We need a collaborative robot arm that tends CNC machines. The buyers are small job shops. We sell through machine-tool dealers, who install it and repair it themselves, so their technician must be able to change a joint on site with hand tools. The arm picks loose blanks out of trays and loads them into a chuck, next to people and without a fence, so ISO/TS 15066 applies. Plan on 1,500 a year.

It needs a 20 kg payload and 1,750 mm of reach, and it runs on our control box: 48 V, 750 W. The base and the tool end must turn at least 300° either way. If the power fails, the arm mustn't drop. It has to be IP65, because of coolant and chips, and people should see from every side that it's live. Ship it with a hand for blanks 5 to 120 mm across and up to 5 kg. Dealers fit other tools too, so the tool face is ISO 9409-1-80-6-M8. Their own stands have six M10 threads on a 210 mm circle, and the foot must fit those. Ours goes on the tray cabinet, whose frame ends in a 177.8 mm square tube. Keep the foot at least 120 mm above the trays. Everything above the cabinet must stay under 95 kg, or it gets top-heavy when it's rolled up to the machine. People need a proper hold for that rolling.

One may cost us 15,000 euros to build. We're a machining and assembly shop. No single tool may cost more than 30,000 euros, and this line gets six people on the bench.

The designer's answer:

Loading a chuck from a tray means any position and any tool angle, so six axes. A gantry could do it too, but it needs a frame over machine and trays, which a job shop can't roll away. I stay with an arm whose joints each carry their own drive. The links are 862 and 728.7 mm, and the wrist adds 159.3, which makes 1,750.

**What the shoulder must hold**

Stretched level, the payload alone asks 20 × 9.81 × 1.75 = 343 Nm. I count gripper and camera on top of the 20 kg, the harsher reading. With them and the arm's own weight I estimate 729 Nm at the shoulder and 309 at the elbow. Every kilogram far out costs torque, and this decides most materials.

Would it help to put the elbow's motor at the shoulder and drive it by belt? Stator and rotor weigh 1.84 kg, so that saves 1.84 × 9.81 × 0.862 = 16 Nm. The belt would fill the arm and get in the way of a full turn. The motor stays in the joint.

For the gears, a planetary with 3 arcminutes of play moves the tool 1.5 mm at full reach, too much for a chuck. Strain wave gears have next to none and leave a hole for wires. A catalogue gear of size 40 carries a mean of about 586 Nm, too little for the shoulder. So the gears are made to our drawing, with 112 mm pitch diameter and 19 mm teeth for base and shoulder, 86.4 × 15 for the elbow and 50.8 × 10 for the wrists. By the cube of its diameter the large one carries about 586 × (112/101.6)³ = 785 Nm, which its maker must confirm. At 75% efficiency the frameless motors then hold, rounded down:

- base and shoulder: 6.05 × 161 × 0.75 = 730 Nm
- elbow: 3.7 × 121 × 0.75 = 335 Nm
- wrists: 0.85 × 101 × 0.75 = 64 Nm

Crossed roller bearings of 170, 138 and 100 mm outside diameter take the bending at each output.

The upper arm tube is 146.05 mm across with a 4 mm wall. Even the whole 729 Nm stresses it to only 12 MPa. In steel it would weigh 4.6 kg more, at 0.5 m from the shoulder. That is 23 Nm, and the shoulder has 1 Nm left. So the tubes are drawn 6061, bonded to turned ends, with a pin through each lap as a backup. The output flanges at base and shoulder are steel, since no shoulder lifts them. The others are 7075.

**Closed elbows that a foundry can make**

Coolant and bare hands both want smooth, closed housings. A wrist housing is 99 mm wide inside, behind a ledge of 84 mm at one end and a port of 54 mm at the other. No cutter reaches that well, and no solid core comes out again. I have them gravity die cast in A356 on a sand core, then turned at both ends. High-pressure tooling would need a core that collapses, for a few thousand castings a year and against our tool limit. One wrist housing serves three joints, 4,500 a year from one die. The elbow shares brake parts, encoders and drive board with the two large joints, apart from the brake's spring. Moulded PC-ABS caps are bonded over the outer corners.

**Seams that a dealer can open**

A ring of bolts outside the 178 mm housing would need ears and many screws. Instead, each seam has two tapered rims, drawn together by two clamp halves with two screws. At the large seams, 10 kN in each screw on 15° flanks gives about 78 kN of closing force. I estimate that friction then holds 1,300, 650 and 330 Nm at the three sizes. A spigot centres the seam and one dowel clocks it. A rubber band covers the clamp, and its lips lean on the shoulders beside it.

Each drive is built on the bench as one unit. It slides into its housing from the output side, and sixteen screws hold it to a ledge. They stay reachable because the flange's rim is smaller than their circle. Six people at 1,600 hours are 6.4 hours an arm, so building and checking drives apart from the arm matters.

**When the power goes**

A full friction brake in every joint is heavy. I use a six-pointed steel star, squeezed on the motor shaft between bronze rings. Without power a pin drops. Once down, it catches a point within 60° of shaft, or 60/161 = 0.37° at the shoulder. The shaft then slips to a stop. With a 900 N spring and a friction of 0.15, the shoulder slips at 2 × 0.15 × 900 × 0.0203 × 161 / 0.75 = 1,180 Nm. That is above its load, but only about a tenth below the seam's estimated 1,300, so a clamped seam must be twisted to prove it. The elbow slips at 540 and the wrists at 140.

The brakes also spare the motors in waits. After ten seconds at rest the controller drops the pins and lowers each star onto its pin. At full reach the tool can sink by 11 + 8 + 3 = 22 mm meanwhile, so the arm waits clear of trays and chuck.

**Wires that twist, and one conduit outside**

Supply, brake rail, earth and data run through the hollow shafts as loose fine-stranded wires. They are tied on both sides of each joint and twist only between the ties, over 240 mm of wire in the large drives. One plug is undone at each seam, except between the elbow and the forearm's bend, where the wires run on to the next seam's plug. The camera that finds the blanks needs Ethernet, which I keep out of the joints. It runs in a 21 mm conduit outside, on ball-jointed eyes, with three free loops.

**Tool end and stand**

A spoked force sensor sits behind the tool flange, so the arm feels contact at the tool. Each joint has two encoders and two processors, and either processor can stop it. The gripper is bought, with 25 mm of travel per jaw. One flat finger pair would cover only 50 mm of blank sizes, so ours have three steps, for 2 to 52, 46 to 96 and 90 to 140 mm. Steps are poor at low blanks and lying bars, so two pairs of flat fingers ship in the box, for 2 to 52 and 46 to 96 mm. They are as long as the stepped ones, and their pads are 30 mm high and end at the tips. The model below has only the stepped ones, so the flat ones are still to be drawn.

The riser continues the cabinet's square tube by 96 mm, with a 12.7 mm steel plate welded on top. I'd like to thread that plate for the foot, but four of the six M10 would land on the tube's wall. A 33 mm aluminium adapter carries those threads and bolts down outside the tube. At its foot the riser is welded to the frame's tube all round, before painting. The 1,180 Nm at which the shoulder's brake slips stress that seam to only about 6 MPa. Two handles under the plate are meant for rolling. A green light ring runs right round the top of the base.

The order on the line is stand, base, then joint by joint outward: plug, spigot, clamp, band. Tool end and conduit come last.

**Against the brief**

- Reach: met, 1,750 mm.
- Payload 20 kg at full reach: missed when tilted outward, else to be tested. I estimate 729 of the rated 730 Nm with the load's centre at 1,750 mm. Tilted outward, the wrist carries a centre 80 mm from the tool face out to 1,874 mm. That adds 24 Nm and passes even the 738 Nm peak, so that pose is missed. At rated torque the air gap carries 18.5 kPa in the large motors and 22.5 in the small ones, where a closed motor gives about 16 for long. At the shoulder that is 730 × 16/18.5 = 631 Nm, so in long stands the brake carries the 729, and slips only at 1,180. The motor may then bear 729 Nm for (631/729)² = 75% of the time, which needs a heat test.
- Payload at the wrist: missed in some poses. With the tool level it holds 20 kg at 80 mm from the tool face, but only 15 kg at 210 mm. Tilted, 20 kg at 80 mm has a lever of 283 mm and asks 56 Nm. With gripper and camera that passes the rated 64, so in waits the brake carries it, which slips at 140. For long the wrist's motor gives only 64 × 16/22.5 = 46 Nm. It may then bear 64 for (16/22.5)² = 51% of the time, which needs a heat test too.
- 48 V, 750 W: met only by slowing the path. Full shoulder torque at 120°/s would be 1,546 W. With 20 kg at full reach, a descent is held to about 10°/s so that it can stop in 0.5 s.
- Turning 300° either way: joints and inner wires are laid out for 360°. The conduit's life is to be tested. At the far ends it bends on 25 to 35 mm, where 72 suits daily work, and all three wrists at their ends together are still open.
- No drop: met on paper, 1,180 Nm of slip torque against 753 at the shoulder, tilted outward. The slip torque, and the pin's catch at full speed, are to be tested.
- IP65: to be tested. The seams are bare metal, and only the bands keep water from them.
- ISO/TS 15066: to be tested. At full reach 120°/s is 2.09 × 1.75 = 3.7 m/s, beyond any contact limit. So the controller holds every point of the arm to 0.25 m/s, and goes faster only where a dealer has fitted a safety scanner that reports nobody near. Against a chest, 40 kg of person and about 50 kg of arm and load act like 22 kg on a spring of 25 N/mm. That gives 0.25 × √(22 × 25,000) = 185 N, where 280 are allowed. Pinned against the machine, a chest can't give way: 0.25 × √(50 × 25,000) = 280 N leaves no margin, and only 140 may last. So the controller must go slower there and back off at contact. Pinching and the blanks' edges are still to be measured.
- Live light: met, all round.
- Blanks: met in width, 2 to 140 mm, but missed for round bars over 96 mm that lie. With the stepped fingers, blanks under 46 mm must stand more than 26 mm high in the tray, and those from 46 to 90 mm more than 13, since the fingers' tips reach that far past the inner and the middle pads. On a lying round bar their pads stop above its middle and can't lift it. The flat fingers take both kinds up to 96 mm: nothing reaches past their pads, and a lying bar's middle comes at most 26 mm above the tips, within the pads' 30. At 130 N and a friction of 0.4 the fingers hold 104 N, against 49 N for 5 kg. Wet with coolant, the pads must still keep a friction above 49/260 = 0.19, which is to be tested.
- Tool face and 210 mm circle: met, six M8 on 80 mm round a 50 mm recess, and six 11 mm holes for M10 on 210 mm.
- Square tube: met, 177.8 mm, with the riser welded on.
- Foot height: met, 96 + 12.7 + 33 = 141.7 mm, against 120.
- Mass: met, 84 kg of 95.
- Hold for rolling: missed at one of the two handles. The conduit passes about 2 mm from it and leaves no room for fingers, so the conduit must be led elsewhere.
- Joint change with hand tools: met from the elbow outward, open at base and shoulder. It takes one band and two screws at each of a joint's two seams. The elbow needs a third seam opened, to reach its plug beyond the forearm's bend. At base and shoulder a hoist must carry the arm meanwhile. That is no hand tool, so the buyer must say whether dealers can bring one.
- Cost and tool limit: not costed. The single wrist housing, the shared drive parts and the gravity castings serve both. Parts and dies must be priced before release.
- Six people: not shown. A trial build must be timed against the 6.4 hours.

One weak spot is mine. Beyond about 160° the elbow folds the wrist against the base, and fully folded they would overlap by about 10 mm. So the controller must stop the elbow at 150° either way, though the model still lets it turn 360°. There the wrist is 431 mm from the shoulder's axis, against 306 at 160°, and those 125 mm leave room for a hand.

**Next steps**

The model below has none of this yet, and 1 and 2 hold up its release.

1. The cabinet must be locked down against tipping. Its lock must carry 1,180 Nm, and has to be worked out from the cabinet's width and weight.
2. Tilted outward, 20 kg ask 729 + 24 = 753 Nm of the shoulder. A core a quarter longer gives 631 × 1.25 = 789 for long. It also makes the drive 7.5 mm deeper and brings it up against the shoulder housing's rounded corner, so that housing and the wires behind the drive must be redrawn with it.
3. Will the buyer take 15 kg at 210 mm, and less than 20 kg at 80 mm when tilted? If not, the wrists need stronger motors. Stronger wrists load the shoulder.
4. The conduit's loops must grow until they bend on 72 mm, though they then catch more easily, so their path past people and machine must be checked as well.
5. Round bars over 96 mm that lie need flat fingers about 80 mm long, and the gripper's guides must be checked for them.

design.py (build123d, millimetres) builds the pieces and their assembly, and ends with product, the parts list, where each made piece names the folder of its shop programs. Its other words: bodies: what moves as one, the first standing still; joins: how the copies of a body hold; joints: a tree, each at 0 in the pose drawn; stops: copies that meet at the end of a range; couples: gears, screws, belts and cables; order: each copy with the way it comes from, and how far; show: about six seconds of the product at work; stands: false if it is held, hung or bolted down; mounted: what a wall, door or bench holds; yearly: how many are made in a year; spec: the ratings, loads, sizes and flows of such a product; drives: what moves each axis; tools: tool points with their payload; unit: two parts of one bought reducer or screw; harnesses: wires and cables with their ends, holds and runs, cut to length. Part 1 of 4:

FILE: design.py
"""Six-axis collaborative arm, 20 kg and 1,750 mm, with gripper, camera and outside conduit, on its riser."""

import functools
import math
from dataclasses import dataclass, replace
from typing import NamedTuple

from build123d import *


# ---------------------------------------------------------------- axes
AXES = ("base", "shoulder", "elbow", "wrist 1", "wrist 2", "wrist 3")
POSE = (-8, 54.3, -125.2, -19.1, 0, 0)  # from the arm standing straight up
ZEROS = (0, -90, 0, -45, 0, 60)  # the middle of each axis's travel, from which the conduit winds up alike both ways
TRAVEL = 360
SHOULDER_HEIGHT, UPPER_ARM, FOREARM = 236.3, 862, 728.7
WRIST_OFFSET, TOOL_REACH = 201, 154.3

# ---------------------------------------------------------------- screws
PITCH = {3: 0.5, 4: 0.7, 5: 0.8, 6: 1, 8: 1.25, 10: 1.5}
HEAD = {3: 5.5, 4: 7, 5: 8.5, 6: 10, 8: 13, 10: 16}  # ISO 4762, class 12.9 in zinc flake, set with thread locker
KEY = {3: 2.5, 4: 3, 5: 4, 6: 5, 8: 6, 10: 8}
CLEAR = {3: 3.4, 4: 4.5, 5: 5.5, 6: 6.6, 8: 9, 10: 11}

# ---------------------------------------------------------------- drives
FLANK = 15  # taper of the clamp rims
SPLIT = 1.6  # saw cut between the clamp halves
BAND, SQUEEZE = 2, 0.3
BAND_LIP, LIP_WALL, LIP_BEND = 1.5, 0.85, 0.4  # a band's lip: its height, its wall, and how far it is bent aside
RECESS, SPIGOT_HEIGHT, PILOT_HEIGHT = 2.2, 2, 1.5
FLANGE_FILLET, SHELF_FILLET = 0.5, 5  # behind an output flange's rim; where a casting's shelf meets its wall or the base's neck
CLAMP_SLOT = {4: 6.35, 5: 7.94}  # opens the counterbore of a clamp's screw to the outside
CLOSE, SLIP, BOND, RELIEF = 0.01, 0.03, 0.04, 0.3  # fits, on the radius
BEARING_WIDTH, PRELOAD, END_WALL, BEARING_LIP = 7, 1, 10, 1.5
BEARING_COLLAR = END_WALL - BEARING_LIP - BEARING_WIDTH
RETAINER, RETAINER_NIP, RETAINER_SCREWS, RETAINER_SCREW = 1.52, 0.15, 4, (3, 8)  # the rear bearing stands proud of its seat by the nip
CAM_RECESS, CAM_HUB, THREAD_RELIEF = 2, 5, 2
PLATE_RIM, O_RING, GLAND = 1.5, 1.5, (2.1, 1.15)  # the seal plate's rim, its O-ring's cord, and the room for it
SPACER, FRICTION, NUT, BOARD = 1.52, 0.91, 3, 1.6
TRACK, READER, AIR_GAP = 1.5, 0.9, 0.4  # an encoder ring, its reader, and the gap between them
OUTPUT_READERS, MOTOR_READER, SCREEN = (90, 270), 180, (7.5, 10, 0.5)  # two opposed readers cancel the output ring's run-out
HUB, HUB_BORE, SET_SCREW, SET_SCREW_Z = 5.7, 4.8, (3, 5), 2.5  # of the encoder rings
MOTOR_SHIM, OUTPUT_SHIM = 0.76, 1.21  # nominal; gauged for each drive from 0.3 to 1.2 and from 0.4 to 2, to set the air gaps within 0.08
STAR_POINTS = 6
POST_ANGLES, SOLENOID_ANGLE = (40, 150, 275), 90  # from the side port
POST_STUD, SOLENOID_FOOT, SOLENOID_GAP, PIN_GAP, PIN_GUIDE, ARMATURE = 5, 3, 1.5, 1, 12, 8
TIE_POST = (18, 6)  # length and stud
HEAT_BRIDGE = ((42, 0), (52, 0), (52, 24), (26, 24), (26, 17), (42, 17))  # from the large board's transistors to the carrier
HEAT_WIDTH, HEAT_AT, HEAT_SCREW, HEAT_SEAT, HEAT_PAD = 20, 2, (3, 25), 20, 1.25
PLUGS = {  # on the drive boards
    "Large": dict(bus_in=(20.3, 33.5), bus_out=(-9, -33.5), motor=(34.5, -16), brake=(-16, 33), fused=(-31, -22)),
    "Small": dict(bus_in=(31.5, 1.5), bus_out=(25, -16), motor=(-25.7, -10.5), brake=(-14, 22), fused=(14.5, 21)),
}
PLUG_PEGS = {"Large": ("motor", 1.8, [(8.2, -4.8)]), "Small": ("bus_in", 3, [(1.75, -2.35), (1.75, 2.35)])}  # of the Mega-Fit and the angled Micro-Fit header


@dataclass(frozen=True)
class Rear:
    """Shaft end, brake, encoders and board of a drive. Round sizes are radii; heights count from the carrier's back."""

    name: str
    bearing: str
    journal: float
    bearing_r: float
    bore: float
    groove: float
    circlip: float
    flat: float
    sleeve: float
    ring: float
    star_tip: float
    star_root: float
    star: float
    spring: float
    track: tuple
    pin_at: float
    pin_d: float
    solenoid: float
    solenoid_l: float
    post_at: float
    post: float
    lead_at: float
    lead_d: float
    lead_angle: float
    board_r: float

    stack = property(lambda k: k.journal - 0.5)
    cam_thread = property(lambda k: k.journal + 1.5)
    abutment = property(lambda k: k.bearing_r - 1.5)
    retainer_at = property(lambda k: k.bearing_r + 3.5)
    retainer_r = property(lambda k: k.bearing_r + 7.5)
    star_at = property(lambda k: k.circlip + SPACER + FRICTION)
    star_top = property(lambda k: k.star_at + k.star)
    spring_at = property(lambda k: k.star_top + FRICTION + SPACER)
    nut_at = property(lambda k: k.spring_at + k.spring)
    motor_track = property(lambda k: k.post - READER - AIR_GAP - TRACK)
    motor_hub = property(lambda k: k.motor_track - HUB)
    shaft_end = property(lambda k: k.motor_hub + HUB_BORE - MOTOR_SHIM)
    shaft_tip = property(lambda k: k.stack - 0.7)
    output_track = property(lambda k: k.post + BOARD + READER + AIR_GAP)
    sleeve_end = property(lambda k: k.output_track + TRACK + HUB)
    sleeve_tip = property(lambda k: k.sleeve - 0.5)
    sleeve_flat = property(lambda k: k.sleeve - 0.8)
    sleeve_bore = property(lambda k: k.sleeve - 3)
    hub_r = property(lambda k: k.track[1] + 1)
    reader_at = property(lambda k: sum(k.track) / 2)
    stroke = property(lambda k: math.ceil(k.star + 1))
    foot = property(lambda k: [(k.post_at - 1.5, side * (k.solenoid / 2 + 4)) for side in (1, -1)])


@dataclass(frozen=True)
class Size:
    """One size of joint. Round sizes are radii; heights count from the output face into the housing."""

    name: str
    rear: Rear
    r: float
    wall: float
    end_wall: float
    gap: float
    rim: float
    neck: float
    fillet: float
    lip: float
    spigot: float
    port: float
    dowel: int
    dowel_at: float
    clamp_screw: tuple
    clamp_at: float
    clamp_seat: float
    ratio: int
    pitch: float
    spline: float
    ring: float
    screws: int
    out_screw: tuple
    out_thread: float
    out_at: float
    gear_screw: tuple
    gear_at: float
    ledge_bore: float
    flange: float
    teeth: float
    ring_at: float
    brim_at: float
    brim: float
    carrier_flange: float
    seal: float
    seat: float
    collar: float
    stator: float
    stator_bore: float
    motor: float
    turns: float
    corner: float
    tie: tuple  # which of the board's posts the wires are tied to, and their heading there
    spring_force: float
    motor_torque: float
    rated: float
    peak: float
    speed: float

    root = property(lambda j: j.flank(j.neck))
    clamp_r = property(lambda j: j.r - BAND)
    clamp_bore = property(lambda j: j.neck + round(0.8 * j.fillet, 1))
    clamp_half = property(lambda j: j.gap / 2 - 0.8)
    tube_floor = property(lambda j: j.gap / 2 + max(j.end_wall - 2, 6))
    drive_flat = property(lambda j: j.seat - 1)
    pilot = property(lambda j: math.ceil(j.pitch + 1))
    brim_bore = property(lambda j: j.spline + 5)
    plate_r = property(lambda j: j.stator + 1.5)
    plate_rim = property(lambda j: j.brim_bore + 1.2)
    front_bearing = property(lambda j: j.cam_face - NUT - 0.5 - BEARING_WIDTH)
    cam_at = property(lambda j: j.flange + PILOT_HEIGHT + 1)
    cam_face = property(lambda j: j.cam_at + CAM_RECESS)
    cam_end = property(lambda j: j.race_at + CAM_HUB)
    race_at = property(lambda j: j.flange + j.teeth)
    carrier_at = property(lambda j: j.brim_at + j.brim)
    ledge = property(lambda j: j.carrier_at + j.carrier_flange)
    engaged = property(lambda j: j.ring_at + j.gear_screw[1] - j.ledge)
    ledge_back = property(lambda j: j.ledge + j.engaged + j.gear_screw[0] + 3)
    plate_back = property(lambda j: j.carrier_at + j.seal + 1)
    stator_at = property(lambda j: j.plate_back + 1.5)
    core_at = property(lambda j: j.stator_at + j.turns)
    core_end = property(lambda j: j.stator_at + j.motor - j.turns)
    wall_at = property(lambda j: j.stator_at + j.motor + 2)
    rear_bearing = property(lambda j: j.wall_at + BEARING_LIP)
    back = property(lambda j: j.wall_at + END_WALL)
    retainer_floor = property(lambda j: j.back - BEARING_COLLAR - RETAINER_NIP)
    out_seat = property(lambda j: j.out_screw[0] + 3)
    unit_seat = property(lambda j: j.ledge - 3.3)

    def flank(self, r):
        return self.lip + (self.rim - r) * math.tan(math.radians(FLANK))


# The insides of the drives
LARGE_REAR = Rear("Large", "6807", journal=17.5, bearing_r=23.5, bore=14.25, groove=16.15, circlip=1.5, flat=16, sleeve=13.5, ring=23.5,
                  star_tip=40, star_root=25, star=2.28, spring=4, track=(14.5, 22.5), pin_at=36.25, pin_d=6, solenoid=16, solenoid_l=28,
                  post_at=46.5, post=25, lead_at=46.5, lead_d=11, lead_angle=300, board_r=51.5)
SMALL_REAR = Rear("Small", "6805", journal=12.5, bearing_r=18.5, bore=9.75, groove=11.45, circlip=1.2, flat=11.1, sleeve=9, ring=16.5,
                  star_tip=27, star_root=17, star=1.52, spring=3, track=(10, 17), pin_at=24.5, pin_d=5, solenoid=12, solenoid_l=25,
                  post_at=35, post=23, lead_at=30.7, lead_d=4.5, lead_angle=230, board_r=40)
LARGE = Size("Large", LARGE_REAR, r=89, wall=6, end_wall=12, gap=16, rim=75, neck=70, fillet=1.7, lip=3.5, spigot=67, port=54, dowel=6, dowel_at=60.5,
             clamp_screw=(5, 16), clamp_at=81, clamp_seat=8, ratio=161, pitch=56, spline=70, ring=85, screws=16,
             out_screw=(5, 35), out_thread=9, out_at=62, gear_screw=(5, 55), gear_at=80, ledge_bore=74, flange=17, teeth=19, ring_at=27, brim_at=61, brim=4,
             carrier_flange=7, seal=5, seat=21, collar=22.5, stator=65, stator_bore=42, motor=44, turns=7, corner=8, tie=(0, 20),
             spring_force=900, motor_torque=6.05, rated=730, peak=738, speed=120)
MEDIUM = Size("Medium", LARGE_REAR, r=73, wall=5, end_wall=11, gap=14, rim=60, neck=55.5, fillet=1.4, lip=3.2, spigot=53.5, port=43, dowel=5, dowel_at=48,
              clamp_screw=(4, 16), clamp_at=65.5, clamp_seat=8, ratio=121, pitch=43.2, spline=55, ring=69, screws=16,
              out_screw=(4, 30), out_thread=8, out_at=49, gear_screw=(4, 45), gear_at=64.5, ledge_bore=59.5, flange=16, teeth=15, ring_at=23, brim_at=51, brim=4,
              carrier_flange=6, seal=5, seat=21, collar=22.5, stator=52.5, stator_bore=34, motor=45, turns=6, corner=0.5, tie=(2, 215),
              spring_force=550, motor_torque=3.7, rated=335, peak=433, speed=150)
SMALL = Size("Small", SMALL_REAR, r=54, wall=4.5, end_wall=7, gap=12, rim=42, neck=38, fillet=1.2, lip=2.7, spigot=35.5, port=27, dowel=4, dowel_at=31.5,
             clamp_screw=(4, 12), clamp_at=47, clamp_seat=6, ratio=101, pitch=25.4, spline=35, ring=50, screws=16,
             out_screw=(3, 20), out_thread=4, out_at=31.5, gear_screw=(3, 30), gear_at=46, ledge_bore=42, flange=13, teeth=10, ring_at=17, brim_at=34, brim=3,
             carrier_flange=5, seal=4, seat=14.5, collar=16, stator=34.5, stator_bore=21, motor=22, turns=4, corner=0.5, tie=(0, 5),
             spring_force=240, motor_torque=0.85, rated=64, peak=107, speed=210)
ROOT = replace(SMALL, end_wall=14, spigot=31, port=22, dowel_at=26.5)  # the forearm's root bears the elbow's moment: thicker rims under the small clamp
# With the tool level, wrist 1 holds 20 kg with its centre of mass 80 from the tool face, and 15 kg with the work in the fingers, 210 out.
# The speed curve lets the shoulder stop a descent within 0.5 s and its peak torque. At full reach: 120 degrees a second empty, 48 with 13 kg, 10 with 20 kg.
# The brakes slip at 1,180, 540 and 140 Nm at the joint: over the peak, and under the gears' momentary torque (2,080, 1,080, 190 Nm).
SIZES = (LARGE, LARGE, MEDIUM, SMALL, SMALL, SMALL)
UNIT_SCREW, BOARD_SCREW, SOLENOID_SCREW, SLEEVE_SCREW = (3, 12), (3, 6), (3, 8), (3, 6)
DOWEL_LENGTH, DOWEL_OUT, DOWEL_FLOAT, LEAD_IN = 14, 6, 0.5, 0.3  # the spigot centres a seam; its one dowel only clocks it, in a radial slot
DRIVE_DOWEL = (4, 8)


# ---------------------------------------------------------------- housings and caps
@dataclass(frozen=True)
class Elbow:
    """A housing: a barrel along z that turns into a side port along x."""

    mouth: Size
    side: Size
    out: float  # output face to the port's axis
    reach: float  # barrel's axis to the port's face
    sweep: tuple  # the outer corner's run along the barrel and along the port
    crotch: float  # the inner corner's radius
    cap_point: tuple  # x and z from where the axes cross
    cap_heel: tuple
    cap_width: float


BASE_HOUSING = Elbow(LARGE, LARGE, 130, 138, (100, 60), 8, (-89, -22), (15, 89), 112)
SHOULDER_HOUSING = Elbow(LARGE, LARGE, 130, 160, (165, 120), 8, (-85, -22), (100, 89), 144)
ELBOW_HOUSING = Elbow(MEDIUM, MEDIUM, 124, 93, (88, 76), 6, (-73, -49), (18, 73), 112)
WRIST_HOUSING = Elbow(SMALL, SMALL, 84.3, 75, (60, 40), 5, (-54, -9), (46, 54), 84)
WRIST_STEP = WRIST_HOUSING.out + WRIST_HOUSING.reach
UPPER_OFFSET = BASE_HOUSING.reach + SHOULDER_HOUSING.out
FORE_OFFSET = WRIST_OFFSET - WRIST_STEP
FOREARM_BEND = Elbow(MEDIUM, ROOT, UPPER_OFFSET - ELBOW_HOUSING.out - FORE_OFFSET, 118, (132, 112), 6, (30, 53), (-72, -64), 104)
HOUSINGS = (BASE_HOUSING, SHOULDER_HOUSING, ELBOW_HOUSING, WRIST_HOUSING, WRIST_HOUSING, WRIST_HOUSING)
CAP_GAP, CAP_WALL, CAP_EDGE, CAP_BORDER, PEG_D, PEG_SPREAD = 0.1, 1.8, 1.2, 3, 3, 0.1
EGG = ((0.5, 0), (0.5, 0.26), (0.36, 0.5), (0.12, 0.5), (-0.16, 0.5), (-0.5, 0.18), (-0.5, 0))  # two Bezier curves, in shares of the cap's length and width

# ---------------------------------------------------------------- tubes
UPPER_TUBE_D, UPPER_TUBE_WALL, FORE_TUBE_D, FORE_TUBE_WALL = 146.05, 4, 107.95, 3
FLARE_LENGTH, FLARE_COLLAR, END_COLLAR, LAP = 90, 22, 8, 30
UPPER_TUBE_AT = SHOULDER_HOUSING.reach + FLARE_LENGTH
UPPER_TUBE = UPPER_ARM - ELBOW_HOUSING.reach - MEDIUM.gap / 2 - END_COLLAR - UPPER_TUBE_AT
FORE_TUBE_AT = FOREARM_BEND.reach + SMALL.gap / 2 + END_COLLAR
FORE_TUBE = FOREARM - WRIST_HOUSING.reach - SMALL.gap / 2 - END_COLLAR - FORE_TUBE_AT
TIE_MOUNT, TUBE_PIN = 10, (6, 8)  # a pin on the far side clocks each end and backs up its bond
TUBE_PIN_PRESS = 0.02  # the lap's hole goes through, and is reamed under size to grip the pin

# ---------------------------------------------------------------- base and riser
BASE_R, BASE_FOOT, BASE_TOP_R, BASE_CONE = 122.5, 17, 89.5, 84
BASE_HEIGHT = SHOULDER_HEIGHT - BASE_HOUSING.out
BASE_BOLTS, BASE_BOLT_AT, BASE_SCREW, BASE_SEAT, BASE_COUNTERBORE = 6, 105, (10, 35), 14, 17  # six M10 on a 210 circle
BASE_DOWEL, BASE_DOWEL_AT, BASE_DOWEL_ANGLE = (8, 16), 110, 40
POCKET_AT, POCKET_R, POCKET_FLOOR, DRAFT = 128, 32, 23, 2  # each bolt's pocket meets the cone in an arch that closes under the light ring
BASE_SOCKET_AT, BASE_SOCKET_Z, BASE_SOCKET_WALL = 102, 40, 10  # M23 socket in an M25 x 1.5 hole
EARTH_AT, EARTH_SEAT, EARTH_LUG, EARTH_SCREW = 98, 9, 0.8, (4, 8)  # under the socket
LIGHT_HEIGHT, LIGHT_WALL = BASE_HEIGHT - LARGE.gap / 2 - BASE_CONE, 2.5
LED_BOARD, LED_AT, LED_SEAT = (75.5, 86.35), 80.5, 1.5
COVER_R, COVER_LOBE, COVER, COVER_SEAT, COVER_PLAY = 117, 34, 1.52, 2.5, 0.8
RISER, RISER_WALL, RISER_HEIGHT = 177.8, 4.76, 96
PLATE_X, PLATE_WIDTH, PLATE = (-230, 132), 264, 12.7
PLATE_HOLE, PLATE_HOLE_IN, SPARE_HOLE, SPARE_HOLE_AT = 13, 22, 9, (122, 65)
LUG, LUG_AT, HANDLE, HANDLE_STUD = (32, 34, 18), (-202, 120), (26, 115), (10, 12)  # the lug's width, height and hole
ADAPTER, ADAPTER_PLATE, ADAPTER_HEIGHT, ADAPTER_CORNER, ADAPTER_BORE = 248, 19, 33, 12, 100
ADAPTER_SCREW, ADAPTER_SCREW_AT = (10, 30), 104
MOUNT_HEIGHT = RISER_HEIGHT + PLATE + ADAPTER_HEIGHT

# ---------------------------------------------------------------- tool end
TOOL_LENGTH = TOOL_REACH - WRIST_HOUSING.out
TOOL_R, TOOL_FLANGE, TOOL_BOLT_AT, TOOL_RECESS, TOOL_RECESS_DEPTH = 50, 17, 40, 25, 6  # ISO 9409-1-80-6-M8
TOOL_ROOM, TOOL_FLOOR, TOOL_POST, TOOL_POST_AT, TOOL_BOARD_R = 37, 10, 10, 30.5, 36
SENSOR_R, SENSOR, SENSOR_HUB, SENSOR_RING, SPOKE = 46, 10, 24, 35, 7
SENSOR_AT = TOOL_LENGTH - TOOL_FLANGE - SENSOR - 2
SENSOR_SCREW, SENSOR_SCREW_AT, SENSOR_SEAT = (4, 12), 41, 5
HUB_SCREWS, HUB_SCREW, HUB_SCREW_AT, HUB_SEAT = 8, (5, 14), 19, 4.5  # their friction holds 180 Nm
HUB_DOWEL, HUB_DOWEL_AT, TOOL_GLAND = (4, 10), 13, 4
TOOL_SOCKET_AT, TOOL_SOCKET_Z, TOOL_SOCKET_HEIGHT = 49, 32, 7  # M8 socket in an M10 x 1 hole

# ---------------------------------------------------------------- gripper, camera, conduit
BRACKET, BRACKET_FLAT, BRACKET_BEND, CAMERA_TILT = 6.35, 58, 8, 28
COUPLING_R, COUPLING, COUPLING_SCREW, COUPLING_SEAT, TOOL_DOWEL = 49, 19, (8, 25), 9, (8, 20)
GRIPPER_R, GRIPPER_BARREL, GRIPPER_WAIST, GRIPPER_HEAD, GRIPPER_LENGTH = 44, 46, (36, 54), (38, 86), 142
GRIPPER_SCREW, GRIPPER_SCREW_AT, GRIPPER_SEAT = (5, 50), 33, 41
GRIPPER_LAMP, GRIPPER_LAMP_Z, GRIPPER_COVER, GRIPPER_COVER_AT, GRIPPER_EDGE = 8, 21, (48, 32), (13, 122), 2.5
FINGER, FINGER_SCREW, FINGER_SEAT, FINGER_HOLES = 24, (4, 20), 20, ((9, 7), (22, 7))
FINGER_STEPS, FINGER_STEP, FINGER_PAD = ((46, 62), (24, 49), (2, 36)), 13, (1, 10)  # the steps grip 90 to 140, 46 to 96 and 2 to 52
FINGER_ROOT, FINGER_GAP, FINGER_KNEE = (2, 29), 1, (59, 37)
JAW, JAW_LUG, JAW_TRAVEL = 8, 13, 25  # a jaw's lug lies in a rebate of its finger's root
FINGER_OUTLINE = (*((x, FINGER_GAP) for x in FINGER_ROOT), (FINGER_ROOT[1], JAW_LUG + 1.5), FINGER_KNEE, (FINGER_KNEE[0], FINGER_STEPS[0][1]),
                  *(p for x, y in FINGER_STEPS for p in ((x, y), (x, y - FINGER_STEP))))[:-1]
FINGER_POCKETS = (((5, 16), (23, 16), (15, 33), (5, 33)), ((26, 16), (36, 23.5), (36, 46), (31, 46), (21, 27)), ((39, 26), (56, 38.5), (56, 46), (39, 46)))
FINGER_POCKET, FINGER_CORNER = 8, 2.8  # the pockets lie in both faces
JAW_AT = (JAW - FINGER) / 2
JAW_ENDS, JAW_DEPTH, JAW_HEAD, JAW_PLAY = (-36, 14), 14, (13, 8), 0.05  # the two jaws' racks run side by side in T-slots
CAMERA, CAMERA_LID, CAMERA_SCREW, CAMERA_HOLES = (110, 150, 130), 18, (5, 12), [(x, y) for x in (30, 90) for y in (-35, 35)]
CAMERA_STUDS = ((6.5, -67), (6.5, -36))
CONDUIT, STRAP, STRAP_WIDTH, SADDLE, HOLDER_EYE, EYE_WALL = 21, 3, 20, (40, 62, 9), 16, 4
BALL, BALL_AT, BALL_NECK, BALL_SOCKET, EYE_STEM = 16, 13, 9, (26, 34, 7), 26  # each eye stands on a ball joint, which is locked once its loop hangs clear
UPPER_STRAPS, FORE_STRAPS = ((283, 3), (722, 0)), ((250, -17), (582, 0))  # along the link, and round it
FOOT_AT, FOOT_SCREW, FOOT_SCREW_AT = (-157, 92), (5, 16), 24  # the first holder, on the pedestal plate behind the base
EYE_SETTINGS = {"plate": (92, 30), "upper 1": (12, -10), "upper 2": (40, 19), "fore 1": (-14, -9), "fore 2": (95, 3)}  # swivel and tilt
TOOL_EYE, TOOL_EYE_ANGLE, TOOL_EYE_SETTING = 16, -108, (-67, -11)

UP, DOWN = (0, 0, 1), (0, 0, -1)
ON_FACE = (Align.CENTER, Align.CENTER, Align.MIN)


# ================================================================ helpers
class Holes(NamedTuple):
    """Like holes: their mouths, their way in, and whether they are drilled, counterbored, reamed or tapped."""

    kind: str
    mouths: list
    way: tuple
    d: float
    depth: float
    fine: float = 0
    overrun: float = 1  # of the drill, past the reamed depth

    pitch = property(lambda h: h.fine or PITCH[h.d])
    core = property(lambda h: round(h.d - h.pitch + 0.001, 1) if h.kind == "tap" else round(h.d - 0.2, 1))
    core_depth = property(lambda h: h.depth + (2.5 * h.pitch if h.kind == "tap" else h.overrun))


def polar(r, angle, z=0):
    return (r * math.cos(math.radians(angle)), r * math.sin(math.radians(angle)), z)


def circle_of(r, count, z, start=None):
    """Points evenly round z; unless told otherwise they straddle the x axis."""
    return [polar(r, (180 / count if start is None else start) + k * 360 / count, z) for k in range(count)]


def corners(section):
    """The corners (r, z) of a half section; a third number breaks that corner with a chamfer, or, if negative, asks for a fillet."""
    out = []
    for before, here, after in zip(section[-1:] + section[:-1], section, section[1:] + section[:1]):
        for other in (before, after) if len(here) > 2 and here[2] > 0 else (None,):
            share = here[2] / math.dist(here[:2], other[:2]) if other else 0
            point = tuple(a + (b - a) * share for a, b in zip(here[:2], other or here))
            if not out or math.dist(point, out[-1]) > 1e-6:
                out.append(point)
    return out


def half(section, plane=Plane.XZ):
    with BuildSketch(plane) as sketch:
        Polygon(*corners(section), align=None)
        for r, z, edge in (p for p in section if len(p) > 2 and p[2] < 0):
            fillet(sketch.vertices().sort_by_distance((r, z, 0))[0], -edge)
    return sketch.sketch


def ring(inner, outer, low, high, edge=0.0):
    return [(r, z, edge) if edge else (r, z) for r, z in ((inner, low), (outer, low), (outer, high), (inner, high))]


def bores(groups):
    """What the drills, reamers and taps take away."""
    tools = []
    for h in groups:
        for mouth in h.mouths:
            tools.append(Solid.make_cylinder(h.d / 2, h.depth, Plane(mouth, z_dir=h.way)))
            if h.kind in ("tap", "ream"):
                tools.append(Solid.make_cylinder(h.core / 2, h.core_depth, Plane(mouth, z_dir=h.way)))
            if h.kind == "blind":  # ends in the drill's point
                tools.append(Solid.make_cone(h.d / 2, 0, 0.3 * h.d, Plane(mouth, z_dir=h.way).offset(h.depth)))
    return tools


def turned(section, holes=()):
    with BuildPart() as piece:
        revolve(half(section), Axis.Z)
        if holes:
            add(bores(holes), mode=Mode.SUBTRACT)
    return piece.part


def rim(j):
    """The tapered rim that a clamp draws in, and the fully rounded neck behind it. Under the full load at full reach the cast necks
    carry 46 MPa at most, the forearm's root 57; A356-T6 endures 60 to 90."""
    return [(j.rim, 0, 0.3), (j.rim, j.lip), (j.neck, j.root, -j.fillet), (j.neck, j.gap / 2, -j.fillet)]


def recessed_rim(j):
    return [(j.spigot, RECESS), (j.spigot, 0, 0.4), *rim(j)]


def spigot_rim(j):
    return [(j.port, -SPIGOT_HEIGHT, 0.5), (j.spigot - SLIP, -SPIGOT_HEIGHT, 0.5), (j.spigot - SLIP, 0), *rim(j)]


def dowel_seat(j, plane=Plane.XY):
    return Holes("ream", [tuple(plane.from_local_coords((j.dowel_at, 0, -SPIGOT_HEIGHT)))], tuple(plane.z_dir), j.dowel, DOWEL_LENGTH - DOWEL_OUT)


def slot_outline(j, grow=0.0):
    with BuildSketch(Plane.XY.offset(RECESS)) as outline, Locations((j.dowel_at, 0)):
        SlotCenterToCenter(2 * DOWEL_FLOAT, j.dowel + 2 * (CLOSE + grow))
    return outline.sketch


def dowel_slot(j):
    with BuildPart() as slot:
        extrude(slot_outline(j), DOWEL_OUT + 0.5)
        extrude(slot_outline(j, LEAD_IN), 2 * LEAD_IN, taper=45)
    return slot.part


def slotted(j, section, holes):
    """A turned piece with a clamp seam's recess."""
    with BuildPart() as piece:
        revolve(half(section), Axis.Z)
        add([*bores(holes), dowel_slot(j)], mode=Mode.SUBTRACT)
    return piece.part


# ================================================================ housings and caps
@functools.cache
def skin(e, grow=0.0, inset=0.0):
    """A housing's body, grown all round by so much, with both ends set in by so much."""
    r1, r2, crotch, ease = e.mouth.r + grow, e.side.r + grow, e.crotch - grow, 0.45
    rise, run = (v + grow for v in e.sweep)
    mouth, port, low, high = e.mouth.gap / 2 + inset, e.reach - e.side.gap / 2 - inset, e.out - r2, e.out + r2
    rows = [  # x and z on the inner side, x and z on the outer side, half the width
        ((r1, mouth), (-r1, mouth), r1),
        ((r1, low - crotch), (-r1, high - rise), r1),
        ((r1, low - crotch * ease), (-r1, high - rise * ease), r1),
        ((r1 + crotch * ease, low), (run * ease - r1, high), r2),
        ((r1 + crotch, low), (run - r1, high), r2),
        ((port, low), (port, high), r2),
    ]
    faces = []
    for side in (1, -1):
        net = []
        for (xi, zi), (xo, zo), width in rows:
            middle, across, bulge = Vector(xi + xo, 0, zi + zo) / 2, Vector(0, width, 0), Vector(xi - xo, 0, zi - zo) * side
            net.append([middle + across, middle + across + bulge, middle - across + bulge, middle - across])
        faces += [Face.make_bezier_surface(part, [[1, 1 / 3, 1 / 3, 1]] * len(part)) for part in (net[:2], net[1:5], net[4:])]
    edges = [edge for face in faces for edge in face.edges()]
    ends = [Face(Wire([edge for edge in edges if abs((edge @ 0.5).dot(way) - at) < 1e-6])) for way, at in ((Vector(UP), mouth), (Vector(1, 0, 0), port))]
    return Solid(Shell(faces + ends)).fix()


def port_plane(e):
    """The side port's face; its z points into the housing."""
    return Plane((e.reach, 0, e.out), x_dir=UP, z_dir=(-1, 0, 0))


def port_section(j):
    return [*spigot_rim(j), (j.rim, j.gap / 2), (j.rim, j.gap / 2 + 1), (j.port, j.gap / 2 + 1)]


def seat_section(j):
    """The bore that takes the drive, and the ledge that it is screwed to."""
    mouth = j.gap / 2
    return [(0, mouth), (j.ring + 0.6, mouth), (j.ring, mouth + 0.6), (j.ring, j.ledge), (j.ledge_bore + 0.6, j.ledge),
            (j.ledge_bore, j.ledge + 0.6), (j.ledge_bore, j.ledge_back + 1), (0, j.ledge_back + 1)]


def shelf_fillet(j, bore):
    """Rounds the corner between the shelf behind a clamp rim and the housing's wall."""
    shelf, wall = j.gap / 2 + j.end_wall, bore + 0.2
    top = shelf + SHELF_FILLET + 1
    return turned([(0, 0), (wall + 1, 0), (wall + 1, top), (wall, top), (wall, shelf, -SHELF_FILLET), (0, shelf)])


def room(e):
    """The cored hollow of a housing."""
    j = e.mouth
    with BuildPart() as hollow:
        add(skin(e, -j.wall, j.wall))
        add(port_plane(e).location * shelf_fillet(e.side, e.side.r - j.wall), mode=Mode.SUBTRACT)
        if e is FOREARM_BEND:
            add(shelf_fillet(j, j.r - j.wall), mode=Mode.SUBTRACT)
        else:
            Cylinder(j.r + 0.5 if j is LARGE else e.reach + j.r, j.ledge_back, align=ON_FACE, mode=Mode.SUBTRACT)
    return hollow.part


def cap_plane(e):
    """Lies through the cap's point and heel."""
    point, heel = (Vector(x, 0, z + e.out) for x, z in (e.cap_point, e.cap_heel))
    return Plane((point + heel) / 2, x_dir=heel - point, z_dir=(heel - point).cross(Vector(0, heel.X - point.X, 0)))


def cap_length(e):
    return math.dist(e.cap_point, e.cap_heel)


def cap_skin(e, grow):
    return skin(e, grow).transform_shape(cap_plane(e).forward_transform)


def cap_outline(e, inset=0):
    side = [(x * (cap_length(e) - 2 * inset), y * (e.cap_width - 2 * inset)) for x, y in EGG]
    with BuildSketch(Plane.XY.offset(-8)) as sketch:
        with BuildLine():
            Bezier(*side[:4])
            Bezier(*side[3:])
            mirror(about=Plane.XZ)
        make_face()
    return sketch.sketch


@functools.cache
def peg_roots(e):
    """Where the cap's two pegs enter the housing, on both sides of its crown"""
    body = cap_skin(e, 0)
    top = lambda x: max((hit for hit, _ in body.find_intersection_points(Axis((x, 0, 0), UP))), key=lambda p: p.Z)
    crown = max(range(-30, 31, 5), key=lambda x: top(x).Z)
    return [top(crown + side * round(PEG_SPREAD * cap_length(e))) for side in (1, -1)]


def pegs(e):
    return [Solid.make_cylinder(PEG_D / 2 - 0.1, e.mouth.wall + 1, Plane(root + Vector(0, 0, 1.2), z_dir=DOWN)) for root in peg_roots(e)]


def peg_holes(e):
    plane = cap_plane(e)
    return Holes("flat", [tuple(plane.from_local_coords(root + Vector(UP))) for root in peg_roots(e)], tuple(-plane.z_dir), PEG_D, e.mouth.wall + 3)


def drive_dowel(j, z):
    """Clocks the drive to the ledge's holes."""
    return [polar(j.gear_at - 0.5, 90, z)]


def ledge_holes(j):
    d, length = DRIVE_DOWEL
    return [Holes("tap", circle_of(j.gear_at, j.screws, j.ledge), UP, j.gear_screw[0], j.engaged + 1.5),
            Holes("blind", drive_dowel(j, j.ledge), UP, d + 0.1, length / 2 + 0.5)]


def make_housing(e):
    """A joint's housing, or the forearm's bend, which has a second clamp rim in place of the drive's seat."""
    j, port = e.mouth, port_plane(e)
    with BuildPart() as housing:
        add(skin(e))
        add(room(e), mode=Mode.SUBTRACT)
        for size, plane in [(e.side, port)] + [(j, Plane.XY)] * (e is FOREARM_BEND):
            revolve(half(port_section(size), Plane(plane.origin, x_dir=plane.x_dir, z_dir=-plane.y_dir)), Axis(plane.origin, plane.z_dir))
            with Locations(plane):
                Cylinder(size.port, size.gap / 2 + size.end_wall + 0.5, align=ON_FACE, mode=Mode.SUBTRACT)
            add(bores([dowel_seat(size, plane)]), mode=Mode.SUBTRACT)
        if e is not FOREARM_BEND:
            revolve(half(seat_section(j)), Axis.Z, mode=Mode.SUBTRACT)
            add(bores(ledge_holes(j)), mode=Mode.SUBTRACT)
        add(bores([peg_holes(e)]), mode=Mode.SUBTRACT)
    return housing.part


def cap_crown(e):
    """The raised middle, inside the cap's lower border."""
    with BuildPart() as crown:
        extrude(cap_outline(e, CAP_BORDER), e.mouth.r, dir=UP)
        add(cap_skin(e, CAP_GAP + CAP_WALL), mode=Mode.INTERSECT)
    return crown.part


def make_cap(e):
    with BuildPart() as cap:
        extrude(cap_outline(e), e.mouth.r, dir=UP)
        add(cap_skin(e, CAP_GAP + CAP_EDGE), mode=Mode.INTERSECT)
        add(cap_crown(e))
        add(cap_skin(e, CAP_GAP), mode=Mode.SUBTRACT)
        add(pegs(e))
    return cap.part


# ================================================================ clamps and tubes
# On greased flanks the screws take 8, 4 and 3 Nm and draw the large, medium and small rims together with 78, 49 and 36 kN;
#   the seams then stay shut up to 2,750, 1,390 and 660 Nm of bending, and their friction alone holds 1,300, 650 and 330 Nm of torque.
#   The small clamps ride far out on the arm, and are forged in 7075, which their flanks stress to half its yield.
def clamp_section(j):
    bore, floor = j.clamp_bore, j.rim + 0.5
    side = [(floor, j.flank(floor)), (bore, j.flank(bore)), (bore, j.clamp_half, 0.3), (j.clamp_r, j.clamp_half, 0.8)]
    return [(p[0], -p[1], *p[2:]) for p in side] + side[::-1]


def clamp_holes(j):
    """One end is counterbored for the screw's head and the other is tapped, so that two like halves make a clamp."""
    d, length = j.clamp_screw
    mouth = math.ceil(math.sqrt(j.clamp_r ** 2 - (j.clamp_at - HEAD[d] / 2 - 0.25) ** 2))
    return [Holes("flat", [(j.clamp_at, mouth, 0)], (0, -1, 0), HEAD[d] + 0.5, mouth - j.clamp_seat),
            Holes("drill", [(j.clamp_at, SPLIT / 2, 0)], (0, 1, 0), CLEAR[d], j.clamp_seat),
            Holes("tap", [(-j.clamp_at, SPLIT / 2, 0)], (0, 1, 0), d, length - j.clamp_seat + 1)]


def make_clamp_half(j):
    with BuildPart() as clamp:
        revolve(half(clamp_section(j)), Axis.Z)
        split(bisect_by=Plane.ZX.offset(SPLIT / 2))
        add(bores(clamp_holes(j)), mode=Mode.SUBTRACT)
        with Locations((j.clamp_at, j.clamp_seat)):
            Box(j.r, j.r, CLAMP_SLOT[j.clamp_screw[0]], align=(Align.MIN, Align.MIN, Align.CENTER), mode=Mode.SUBTRACT)
    return clamp.part


def band_section(j):
    """Stretched over the clamp. A thin, greased lip on each edge leans on the shoulder beside it, and bends as that strays or wears.
    It presses with 20, 17 or 13 N, and drags with 0.5, 0.4 or 0.2 Nm."""
    root, tip = j.gap / 2 - BAND_LIP, j.gap / 2 + LIP_BEND
    edge, across = j.r - BAND_LIP - LIP_BEND, LIP_WALL / math.sqrt(2)
    side = [(j.r, root), (edge, tip), (edge - across, tip - across), (j.r - LIP_WALL, root + LIP_WALL - 2 * across),
            (j.r - LIP_WALL, root - 0.8), (j.clamp_r - SQUEEZE, root - 1)]
    return [(r, -z) for r, z in side[::-1]] + side


def make_seal_band(j):
    return turned(band_section(j))


def tube_shoulder(j):
    return FLARE_LENGTH if j is LARGE else j.gap / 2 + END_COLLAR


def tube_end_section(j, tube_d, wall):
    """A clamp rim, a collar as wide as the joint, and a lap that is bonded into the tube."""
    lap, shoulder = tube_d / 2 - wall - 0.15, tube_shoulder(j)
    collar = [(j.r, j.gap / 2, 0.5), (j.r, FLARE_COLLAR)] if j is LARGE else [(tube_d / 2, j.gap / 2, 0.5)]
    wide = math.floor(lap - 3)
    return [(j.port, RECESS, 0.5), *recessed_rim(j), *collar, (tube_d / 2, shoulder), (lap, shoulder), (lap, shoulder + LAP, 1),
            (wide, shoulder + LAP, 0.5), (wide, j.tube_floor), (j.port, j.tube_floor, 0.5)]


def lap_hole(j, tube_d):
    side = -1 if tube_d == UPPER_TUBE_D else 1
    return Holes("ream", [(side * tube_d / 2, 0, tube_shoulder(j) + LAP / 2)], (-side, 0, 0), TUBE_PIN[0] - TUBE_PIN_PRESS, TUBE_PIN[1] + 1)


def make_tube_end(j, tube_d, wall):
    return slotted(j, tube_end_section(j, tube_d, wall), [lap_hole(j, tube_d)])


def tube_holes(d, length):
    return Holes("ream", [(0, d / 2, z) for z in (LAP / 2, length - LAP / 2)], (0, -1, 0), *TUBE_PIN)


def make_tube(d, wall, length):
    return turned(ring(d / 2 - wall, d / 2, 0, length), [tube_holes(d, length)])


def make_tie_mount():
    with BuildPart() as mount:
        Box(TIE_MOUNT, TIE_MOUNT, 1.5, align=(Align.MIN, Align.CENTER, Align.MIN))
        Box(2.5, 4, TIE_MOUNT, align=(Align.MIN, Align.CENTER, Align.MIN))
    return mount.part


# ================================================================ drive: made pieces
def output_flange_section(j):
    """The front bearing slides in its bore, on a wave washer."""
    k, top, floor = j.rear, j.flange + PILOT_HEIGHT, j.front_bearing - PRELOAD
    return [(k.sleeve, RECESS, 0.4), *recessed_rim(replace(j, fillet=FLANGE_FILLET))[:-1], (j.neck, j.flange, 0.4), (j.pilot - SLIP, j.flange),
            (j.pilot - SLIP, top, 0.4), (k.bearing_r, top, 0.5), (k.bearing_r, floor), (k.sleeve, floor)]


def sleeve_screws(k, z):
    """The first place is the front tie post's."""
    return circle_of(k.sleeve + 4, 3, z, 180)


def output_flange_holes(j):
    d = j.out_screw[0]
    return [Holes("flat", circle_of(j.out_at, j.screws, RECESS), UP, HEAD[d] + 1, j.out_seat - RECESS),
            Holes("drill", circle_of(j.out_at, j.screws, j.out_seat), UP, CLEAR[d], j.flange - j.out_seat + 0.5),
            Holes("tap", sleeve_screws(j.rear, RECESS), UP, SLEEVE_SCREW[0], j.front_bearing - RECESS)]


def make_output_flange(j):
    return slotted(j, output_flange_section(j), output_flange_holes(j))


def ground_radii(j):
    """The shaft's bearing journals (k5), the wave generator's seat and the seal's collar."""
    return j.rear.journal + 0.005, j.seat - 0.012, j.collar


def motor_shaft_section(j, stock=0.0):
    """Front journal, the wave generator's thread and seat, seal collar, rotor's seat, rear journal, DIN 471 groove, brake end and the encoder hub's seat."""
    k, end = j.rear, j.back + j.rear.shaft_end
    journal, cam, collar = (r + stock for r in ground_radii(j))
    nose, root, relief = j.front_bearing + BEARING_WIDTH, k.cam_thread - 0.65, j.cam_face + THREAD_RELIEF
    groove, hub = (j.back - 0.2, j.back + k.circlip), j.back + k.motor_hub - 0.5
    return [(k.bore, j.front_bearing, 0.3), (journal, j.front_bearing, 0.5 + stock), (journal, nose), (root, nose), (k.cam_thread, nose + 0.5),
            (k.cam_thread, j.cam_face), (root, j.cam_face), (root, relief), (cam, relief, 0.6 + stock), (cam, j.cam_end),
            (j.collar - 0.5, j.cam_end), (collar, j.cam_end + 2 + 4 * stock), (collar, j.core_at, 0.4 + stock), (j.seat - BOND, j.core_at), (j.seat - BOND, j.wall_at - 1),
            (k.journal + 1.2, j.rear_bearing), (journal, j.rear_bearing), (journal, j.back - 0.8), (k.stack, groove[0]), (k.groove, groove[0]), (k.groove, groove[1]),
            (k.stack, groove[1]), (k.stack, hub - 0.4), (k.shaft_tip - SLIP, hub), (k.shaft_tip - SLIP, end, 0.3), (k.bore, end, 0.3)]

def make_motor_shaft(j):
    k = j.rear
    with BuildPart() as shaft:
        revolve(half(motor_shaft_section(j)), Axis.Z)
        with Locations((0, 0, j.back + k.circlip - 0.5)), PolarLocations(k.flat, 2):  # flats that drive the brake's spacers
            Box(3, k.stack * 2, k.post, align=(Align.MIN, Align.CENTER, Align.MIN), mode=Mode.SUBTRACT)
        with Locations((0, 0, j.cam_end)), PolarLocations(j.drive_flat, 2):  # flats that drive the wave generator
            Box(3, j.seat * 2, j.cam_end, align=(Align.MIN, Align.CENTER, Align.MAX), mode=Mode.SUBTRACT)
    return shaft.part


def carrier_section(j):
    """Its flange bears on the flexspline's brim. The steps in its mouth take the seal plate's rim, which centres it, the O-ring and the plate."""
    k, outside = j.rear, j.stator + 5
    rim_top, gland, plate_top = j.carrier_at + PLATE_RIM + 0.2, j.carrier_at + PLATE_RIM + GLAND[1], j.plate_back + RELIEF
    mouth = [(j.plate_r, plate_top), (j.plate_r, gland), (j.plate_r + GLAND[0], gland), (j.plate_r + GLAND[0], rim_top, 0.3), (j.plate_rim, rim_top), (j.plate_rim, j.carrier_at, 0.3)]
    bearing = [(k.retainer_r + RELIEF, j.back, 0.3), (k.retainer_r + RELIEF, j.retainer_floor), (k.bearing_r, j.retainer_floor, 0.5), (k.bearing_r, j.rear_bearing),
               (k.abutment, j.rear_bearing), (k.abutment, j.wall_at, 0.3)]
    return [*mouth, (j.ring - RELIEF, j.carrier_at, 0.4), (j.ring - RELIEF, j.ledge, 0.6), (outside, j.ledge), (outside, j.back, j.corner), *bearing,
            (j.stator - 1, j.wall_at), (j.stator - 1, j.core_end), (j.stator, j.core_end), (j.stator, plate_top, 0.4)]


def retainer_screws(k, z):
    return circle_of(k.retainer_at, RETAINER_SCREWS, z)


def make_bearing_retainer(k):
    """Clamps the rear bearing's outer ring on the carrier's lip, so that this bearing takes the gear's thrust (370 N at most) both ways."""
    return turned(ring(k.abutment, k.retainer_r, 0, RETAINER), [Holes("drill", retainer_screws(k, 0), UP, CLEAR[3], RETAINER)])


def bearing_collar_section(k):
    """Between the rear bearing's inner ring and the circlip; the brake spring presses all three on the shaft's shoulder."""
    return ring(k.journal + 0.05, k.journal + 1.6, 0, BEARING_COLLAR)


def make_bearing_collar(k):
    return turned(bearing_collar_section(k))


def solenoid_feet(k, z):
    return [tuple(Vector(x, y, z).rotate(Axis.Z, SOLENOID_ANGLE)) for x, y in k.foot]


def posts(k, z):
    return [polar(k.post_at, angle, z) for angle in POST_ANGLES]


def heat_screws(z):
    return [((HEAT_BRIDGE[0][0] + HEAT_BRIDGE[1][0]) / 2, HEAT_AT + side * HEAT_WIDTH / 4, z) for side in (1, -1)]


def heat_bridge_holes():
    top = HEAT_BRIDGE[2][1]
    return [Holes("flat", heat_screws(top), DOWN, 6, top - HEAT_SEAT), Holes("drill", heat_screws(HEAT_SEAT), DOWN, CLEAR[3], HEAT_SEAT + 0.5)]


def make_heat_bridge():
    with BuildPart() as bridge:
        extrude(half(list(HEAT_BRIDGE), Plane.XZ.offset(-HEAT_AT)), HEAT_WIDTH / 2, both=True)
        add(bores(heat_bridge_holes()), mode=Mode.SUBTRACT)
    return bridge.part


def make_thermal_pad():
    with BuildPart() as pad, Locations((HEAT_BRIDGE[3][0], HEAT_AT, HEAT_BRIDGE[3][1])):
        Box(HEAT_WIDTH, HEAT_WIDTH, HEAT_PAD, align=(Align.MIN, Align.CENTER, Align.MIN))
    return pad.part


def gear_holes(j, top, depth):
    return Holes("drill", circle_of(j.gear_at, j.screws, top), DOWN, CLEAR[j.gear_screw[0]], depth + 0.5)


def unit_screws(j, z):
    """Two screws that keep the drive together while it is out of its housing."""
    return circle_of(j.gear_at - 0.5, 2, z, 0)


def carrier_holes(j):
    k, clocking = j.rear, Holes("ream", drive_dowel(j, j.ledge), DOWN, DRIVE_DOWEL[0], DRIVE_DOWEL[1] / 2)
    if j is MEDIUM:  # its flange is too thin for a floor under the drill's point: it is drilled through, and the dowel stops on the reamed step
        clocking = clocking._replace(overrun=j.carrier_flange - clocking.depth + 0.5)
    return [gear_holes(j, j.ledge, j.carrier_flange), Holes("flat", unit_screws(j, j.ledge), DOWN, 6, j.ledge - j.unit_seat),
            Holes("drill", unit_screws(j, j.unit_seat), DOWN, CLEAR[3], j.unit_seat - j.carrier_at + 0.5),
            Holes("drill", [polar(k.lead_at, k.lead_angle, j.back)], DOWN, k.lead_d, END_WALL + 0.5), clocking,
            Holes("tap", posts(k, j.back) + solenoid_feet(k, j.back) + heat_screws(j.back) * (k is LARGE_REAR), DOWN, 3, POST_STUD + 1),
            Holes("tap", retainer_screws(k, j.retainer_floor), DOWN, RETAINER_SCREW[0], END_WALL)]


def make_stator_carrier(j):
    return turned(carrier_section(j), carrier_holes(j))


def seal_plate_section(j):
    """Its spigot lies in the flexspline's brim and its rim on it; the carrier clamps the rim through an O-ring, which keeps the grease from the motor."""
    seat, dish, spigot, top = j.collar + 5, j.plate_r - 1, j.brim_bore - CLOSE, j.carrier_at + PLATE_RIM
    return [(seat, j.carrier_at, 0.4), (dish, j.carrier_at), (dish + 1, j.carrier_at - 1), (spigot, j.carrier_at - 1, 0.3), (spigot, j.carrier_at),
            (j.plate_rim - CLOSE, j.carrier_at), (j.plate_rim - CLOSE, top, 0.3), (j.plate_r - 0.1, top), (j.plate_r - 0.1, j.plate_back, 0.8),
            (j.collar + 1, j.plate_back), (j.collar + 1, j.plate_back - 1), (seat, j.plate_back - 1)]


def make_seal_plate(j):
    return turned(seal_plate_section(j))


def cable_sleeve_section(j):
    """Turns with the output, keeps the wires off the motor shaft, and carries the output encoder's ring."""
    k, end = j.rear, j.back + j.rear.sleeve_end
    return [(k.sleeve_bore, 0, 0.8), (k.sleeve + 7.5, 0, 0.3), (k.sleeve + 7.5, RECESS), (k.sleeve - SLIP, RECESS), (k.sleeve - SLIP, end - HUB - OUTPUT_SHIM),
            (k.sleeve_tip - SLIP, end - HUB - OUTPUT_SHIM), (k.sleeve_tip - SLIP, end, 0.3), (k.sleeve_bore, end, 0.3)]


def cable_sleeve_holes(k):
    return [Holes("drill", sleeve_screws(k, 0), UP, CLEAR[3], RECESS + 0.5)]


def make_cable_sleeve(j):
    k = j.rear
    with BuildPart() as sleeve:
        revolve(half(cable_sleeve_section(j)), Axis.Z)
        with Locations((k.sleeve_flat, 0, j.back + k.sleeve_end - HUB_BORE)):  # the flat for the hub's set screw
            Box(3, k.sleeve, HUB, align=(Align.MIN, Align.CENTER, Align.MIN), mode=Mode.SUBTRACT)
        add(bores(cable_sleeve_holes(k)), mode=Mode.SUBTRACT)
    return sleeve.part


def encoder_hub_section(k, motor):
    """A rim centres the ring. The motor's hub stops on a shim at the shaft's end, the output's on one at the sleeve's shoulder."""
    inner, outer = k.track
    bore = [(inner, HUB), (inner, HUB_BORE), (k.shaft_tip, HUB_BORE), (k.shaft_tip, 0, 0.3)] if motor else [(k.sleeve_tip, HUB), (k.sleeve_tip, 0, 0.3)]
    return [(k.hub_r, 0, 0.3), (k.hub_r, HUB + 1), (outer + BOND, HUB + 1, 0.3), (outer + BOND, HUB), *bore]


def encoder_hub_holes(k, motor):
    depth = k.hub_r - (k.shaft_tip if motor else k.sleeve_tip) + 1.2
    return [Holes("tap", [(side * k.hub_r, 0, SET_SCREW_Z)], (-side, 0, 0), SET_SCREW[0], depth) for side in ((1, -1) if motor else (1,))]


def make_encoder_hub(k, motor):
    return turned(encoder_hub_section(k, motor), encoder_hub_holes(k, motor))


def shim_sizes(k, motor):
    """Inner and outer radius, and thickness."""
    return (k.bore + 0.1, k.shaft_tip - 0.1, MOTOR_SHIM) if motor else (k.sleeve_tip + 0.05, k.track[0] - 0.15, OUTPUT_SHIM)


def make_encoder_shim(k, motor):
    inner, outer, thickness = shim_sizes(k, motor)
    return turned(ring(inner, outer, 0, thickness))


def star_outline(k):
    return [polar(k.star_root if n % 2 else k.star_tip + 1, n * 180 / STAR_POINTS)[:2] for n in range(2 * STAR_POINTS)]


def star_windows(k):
    """Lightening holes in the points: their diameter and centres."""
    return 2 * round(k.star), [p[:2] for p in circle_of(k.star_root + 2.5, STAR_POINTS, 0, 0)]


def make_brake_star(k):
    with BuildPart() as star:
        with BuildSketch() as blank:
            Polygon(*star_outline(k), align=None)
            fillet(blank.vertices(), 1.5)
            Circle(k.stack + 0.1, mode=Mode.SUBTRACT)
            d, centres = star_windows(k)
            with Locations(*centres):
                Circle(d / 2, mode=Mode.SUBTRACT)
        extrude(amount=k.star)
    return star.part


def make_brake_spacer(k):
    with BuildPart() as spacer:
        Cylinder(k.ring, SPACER, align=ON_FACE)
        with BuildSketch():
            Circle(k.stack + 0.1)
            Rectangle(2 * k.flat + 0.2, 2 * k.ring, mode=Mode.INTERSECT)
        extrude(amount=SPACER, mode=Mode.SUBTRACT)
    return spacer.part


def make_friction_ring(k):
    return turned(ring(k.stack + 0.1, k.ring, 0, FRICTION))


def nut_radii(k, brake):
    """The brake's nut is set to the slip torque; the wave generator's draws its hub onto the shaft's collar. Both go on thread locker."""
    return (k.stack, k.ring - 0.5) if brake else (k.cam_thread, k.bearing_r - 0.5)


def nut_section(k, brake):
    return ring(*nut_radii(k, brake), 0, NUT, 0.4)


def nut_holes(k, brake):
    """For the pin spanner."""
    return [Holes("drill", circle_of(sum(nut_radii(k, brake)) / 2, 2, NUT, 45), DOWN, 2, NUT + 0.5)]


def make_ring_nut(k, brake):
    return turned(nut_section(k, brake), nut_holes(k, brake))


def make_drive_board(k):
    with BuildPart() as board:
        with BuildSketch():
            Circle(k.board_r)
            Circle(k.sleeve + 0.5, mode=Mode.SUBTRACT)
            with Locations(*posts(k, 0)):
                Circle(1.6, mode=Mode.SUBTRACT)
            with PolarLocations(k.pin_at - k.solenoid / 2 - 0.7, 1, SOLENOID_ANGLE):
                RectangleRounded(k.board_r, k.solenoid + 1.4, 1, align=(Align.MIN, Align.CENTER), mode=Mode.SUBTRACT)
            with PolarLocations(k.lead_at - k.lead_d / 2 - 0.5, 1, k.lead_angle):
                RectangleRounded(k.board_r, k.lead_d + 1, 2, align=(Align.MIN, Align.CENTER), mode=Mode.SUBTRACT)
            header, peg, spots = PLUG_PEGS[k.name]
            with Locations(PLUGS[k.name][header]), Locations(*spots):
                Circle(peg / 2, mode=Mode.SUBTRACT)
        extrude(amount=BOARD)
    return board.part


# ================================================================ drive: bought pieces
def make_circular_spline(j):
    step = j.flange + PILOT_HEIGHT + 0.3
    spigot = [(j.pilot + 1 - CLOSE, j.race_at), (j.pilot + 1 - CLOSE, j.race_at + PILOT_HEIGHT, 0.3), (j.pitch + 1, j.race_at + PILOT_HEIGHT)]  # centres it in the roller bearing
    section = [(j.pilot, j.flange, 0.5), (j.spline, j.flange, 0.5), (j.spline, j.race_at), *spigot, (j.pitch + 0.05, j.race_at), (j.pitch + 0.05, step), (j.pilot, step)]
    return turned(section, [Holes("drill", circle_of(j.out_at, j.screws, j.flange), UP, CLEAR[j.out_screw[0]], j.teeth)])


def make_flexspline(j):
    bore, web, brim, outside, low = j.pitch - 1, j.brim_at + 1, j.brim_bore, j.ring - RELIEF, j.brim_at - PILOT_HEIGHT
    skirt = [(j.ring - 1.5, j.brim_at), (j.ring - 1.5, low, 0.3), (outside, low)]  # centres it on the roller bearing
    section = [(bore, j.cam_at), (j.pitch, j.cam_at), (j.pitch, j.race_at), (bore + 0.6, j.race_at + 1), (bore + 0.6, web), (brim, web), (brim, j.brim_at),
               *skirt, (outside, j.carrier_at), (brim, j.carrier_at, 0.3), (brim, web + 0.6), (bore, web + 0.6)]
    return turned(section, [gear_holes(j, j.carrier_at, j.brim), Holes("drill", unit_screws(j, j.carrier_at), DOWN, CLEAR[3], j.brim)])


def make_wave_generator(j):
    outside, hub = j.pitch - 1.05, j.seat + 3.5
    race, cam = outside - 1.2, outside - j.pitch / 5
    section = [(j.seat, j.cam_face), (race, j.cam_face), (race, j.cam_at), (outside, j.cam_at, 0.3), (outside, j.race_at, 0.3), (race, j.race_at),
               (race, j.race_at - 1.5), (cam, j.race_at - 1.5), (cam, j.race_at), (hub, j.race_at), (hub, j.cam_end, 0.5), (j.seat, j.cam_end, 0.3)]
    with BuildPart() as generator:
        revolve(half(section), Axis.Z)
        with Locations((0, 0, j.cam_face)), PolarLocations(j.drive_flat + SLIP, 2):
            Box(1.5, 0.8 * j.seat, j.cam_end - j.cam_face - 0.5, align=(Align.MIN, Align.CENTER, Align.MIN))
    return generator.part


def raceway(j, play):
    middle, depth = (j.race_at + j.brim_at) / 2 + 1, j.spline / 20
    return [(j.spline + play, middle - depth), (j.spline + play - depth, middle), (j.spline + play, middle + depth)]


def inner_ring_holes(j):
    """Blind, and clear of the raceway."""
    return Holes("tap", circle_of(j.out_at, j.screws, j.race_at), UP, j.out_screw[0], j.out_thread)


def outer_ring_holes(j):
    return Holes("tap", unit_screws(j, j.brim_at), DOWN, 3, 9)


def make_roller_bearing_inner(j):
    top, step = j.brim_at - 0.5, j.race_at + PILOT_HEIGHT + RELIEF
    recess = [(j.pitch + 1, step), (j.pilot + 1, step), (j.pilot + 1, j.race_at, 0.3)]
    return turned([*recess, (j.spline, j.race_at), *raceway(j, 0), (j.spline, top), (j.pitch + 1, top)], [inner_ring_holes(j)])


def make_roller_bearing_outer(j):
    """The outer ring with its crossed rollers and the seat of the output seal; it alone centres the drive in its housing."""
    bore, clear, seat, step = j.spline + 0.06, j.spline + 0.5, j.spline + 5, j.brim_at - PILOT_HEIGHT - RELIEF
    section = [(seat, j.ring_at, 0.4), (j.ring - SLIP, j.ring_at, 0.3), (j.ring - SLIP, step, 0.5), (j.ring - 1.5 - CLOSE, step), (j.ring - 1.5 - CLOSE, j.brim_at),
               (bore, j.brim_at), *raceway(j, 0.06)[::-1], (bore, j.race_at + 1), (clear, j.race_at + 0.5), (clear, j.ring_at + j.seal), (seat, j.ring_at + j.seal)]
    return turned(section, [gear_holes(j, j.brim_at, j.brim_at - j.ring_at), outer_ring_holes(j)])


def make_lip_seal(shaft, width):
    return turned([(shaft - 0.02, 1), (shaft + 1.5, 0), (shaft + 5, 0), (shaft + 5, width, 0.5), (shaft + 1, width), (shaft - 0.02, 2)])


def make_o_ring(j):
    with BuildPart() as seal:
        Torus(j.plate_r + O_RING / 2, O_RING / 2)
    return seal.part


def make_ball_bearing(k, outer):
    """The inner ring, or the outer ring with its balls and seals."""
    shoulder = k.journal + 1.9
    with BuildPart() as bearing:
        revolve(half(ring(*((shoulder + 0.05, k.bearing_r) if outer else (k.journal, shoulder)), 0, BEARING_WIDTH, 0.4)), Axis.Z)
        with Locations((0, 0, BEARING_WIDTH / 2)):
            Torus((k.journal + k.bearing_r) / 2, 1.7 if outer else 1.75, mode=Mode.ADD if outer else Mode.SUBTRACT)
    return bearing.part


def make_preload_washer(k):
    return turned(ring(k.bearing_r - 2.5, k.bearing_r - 0.45, 0, PRELOAD))
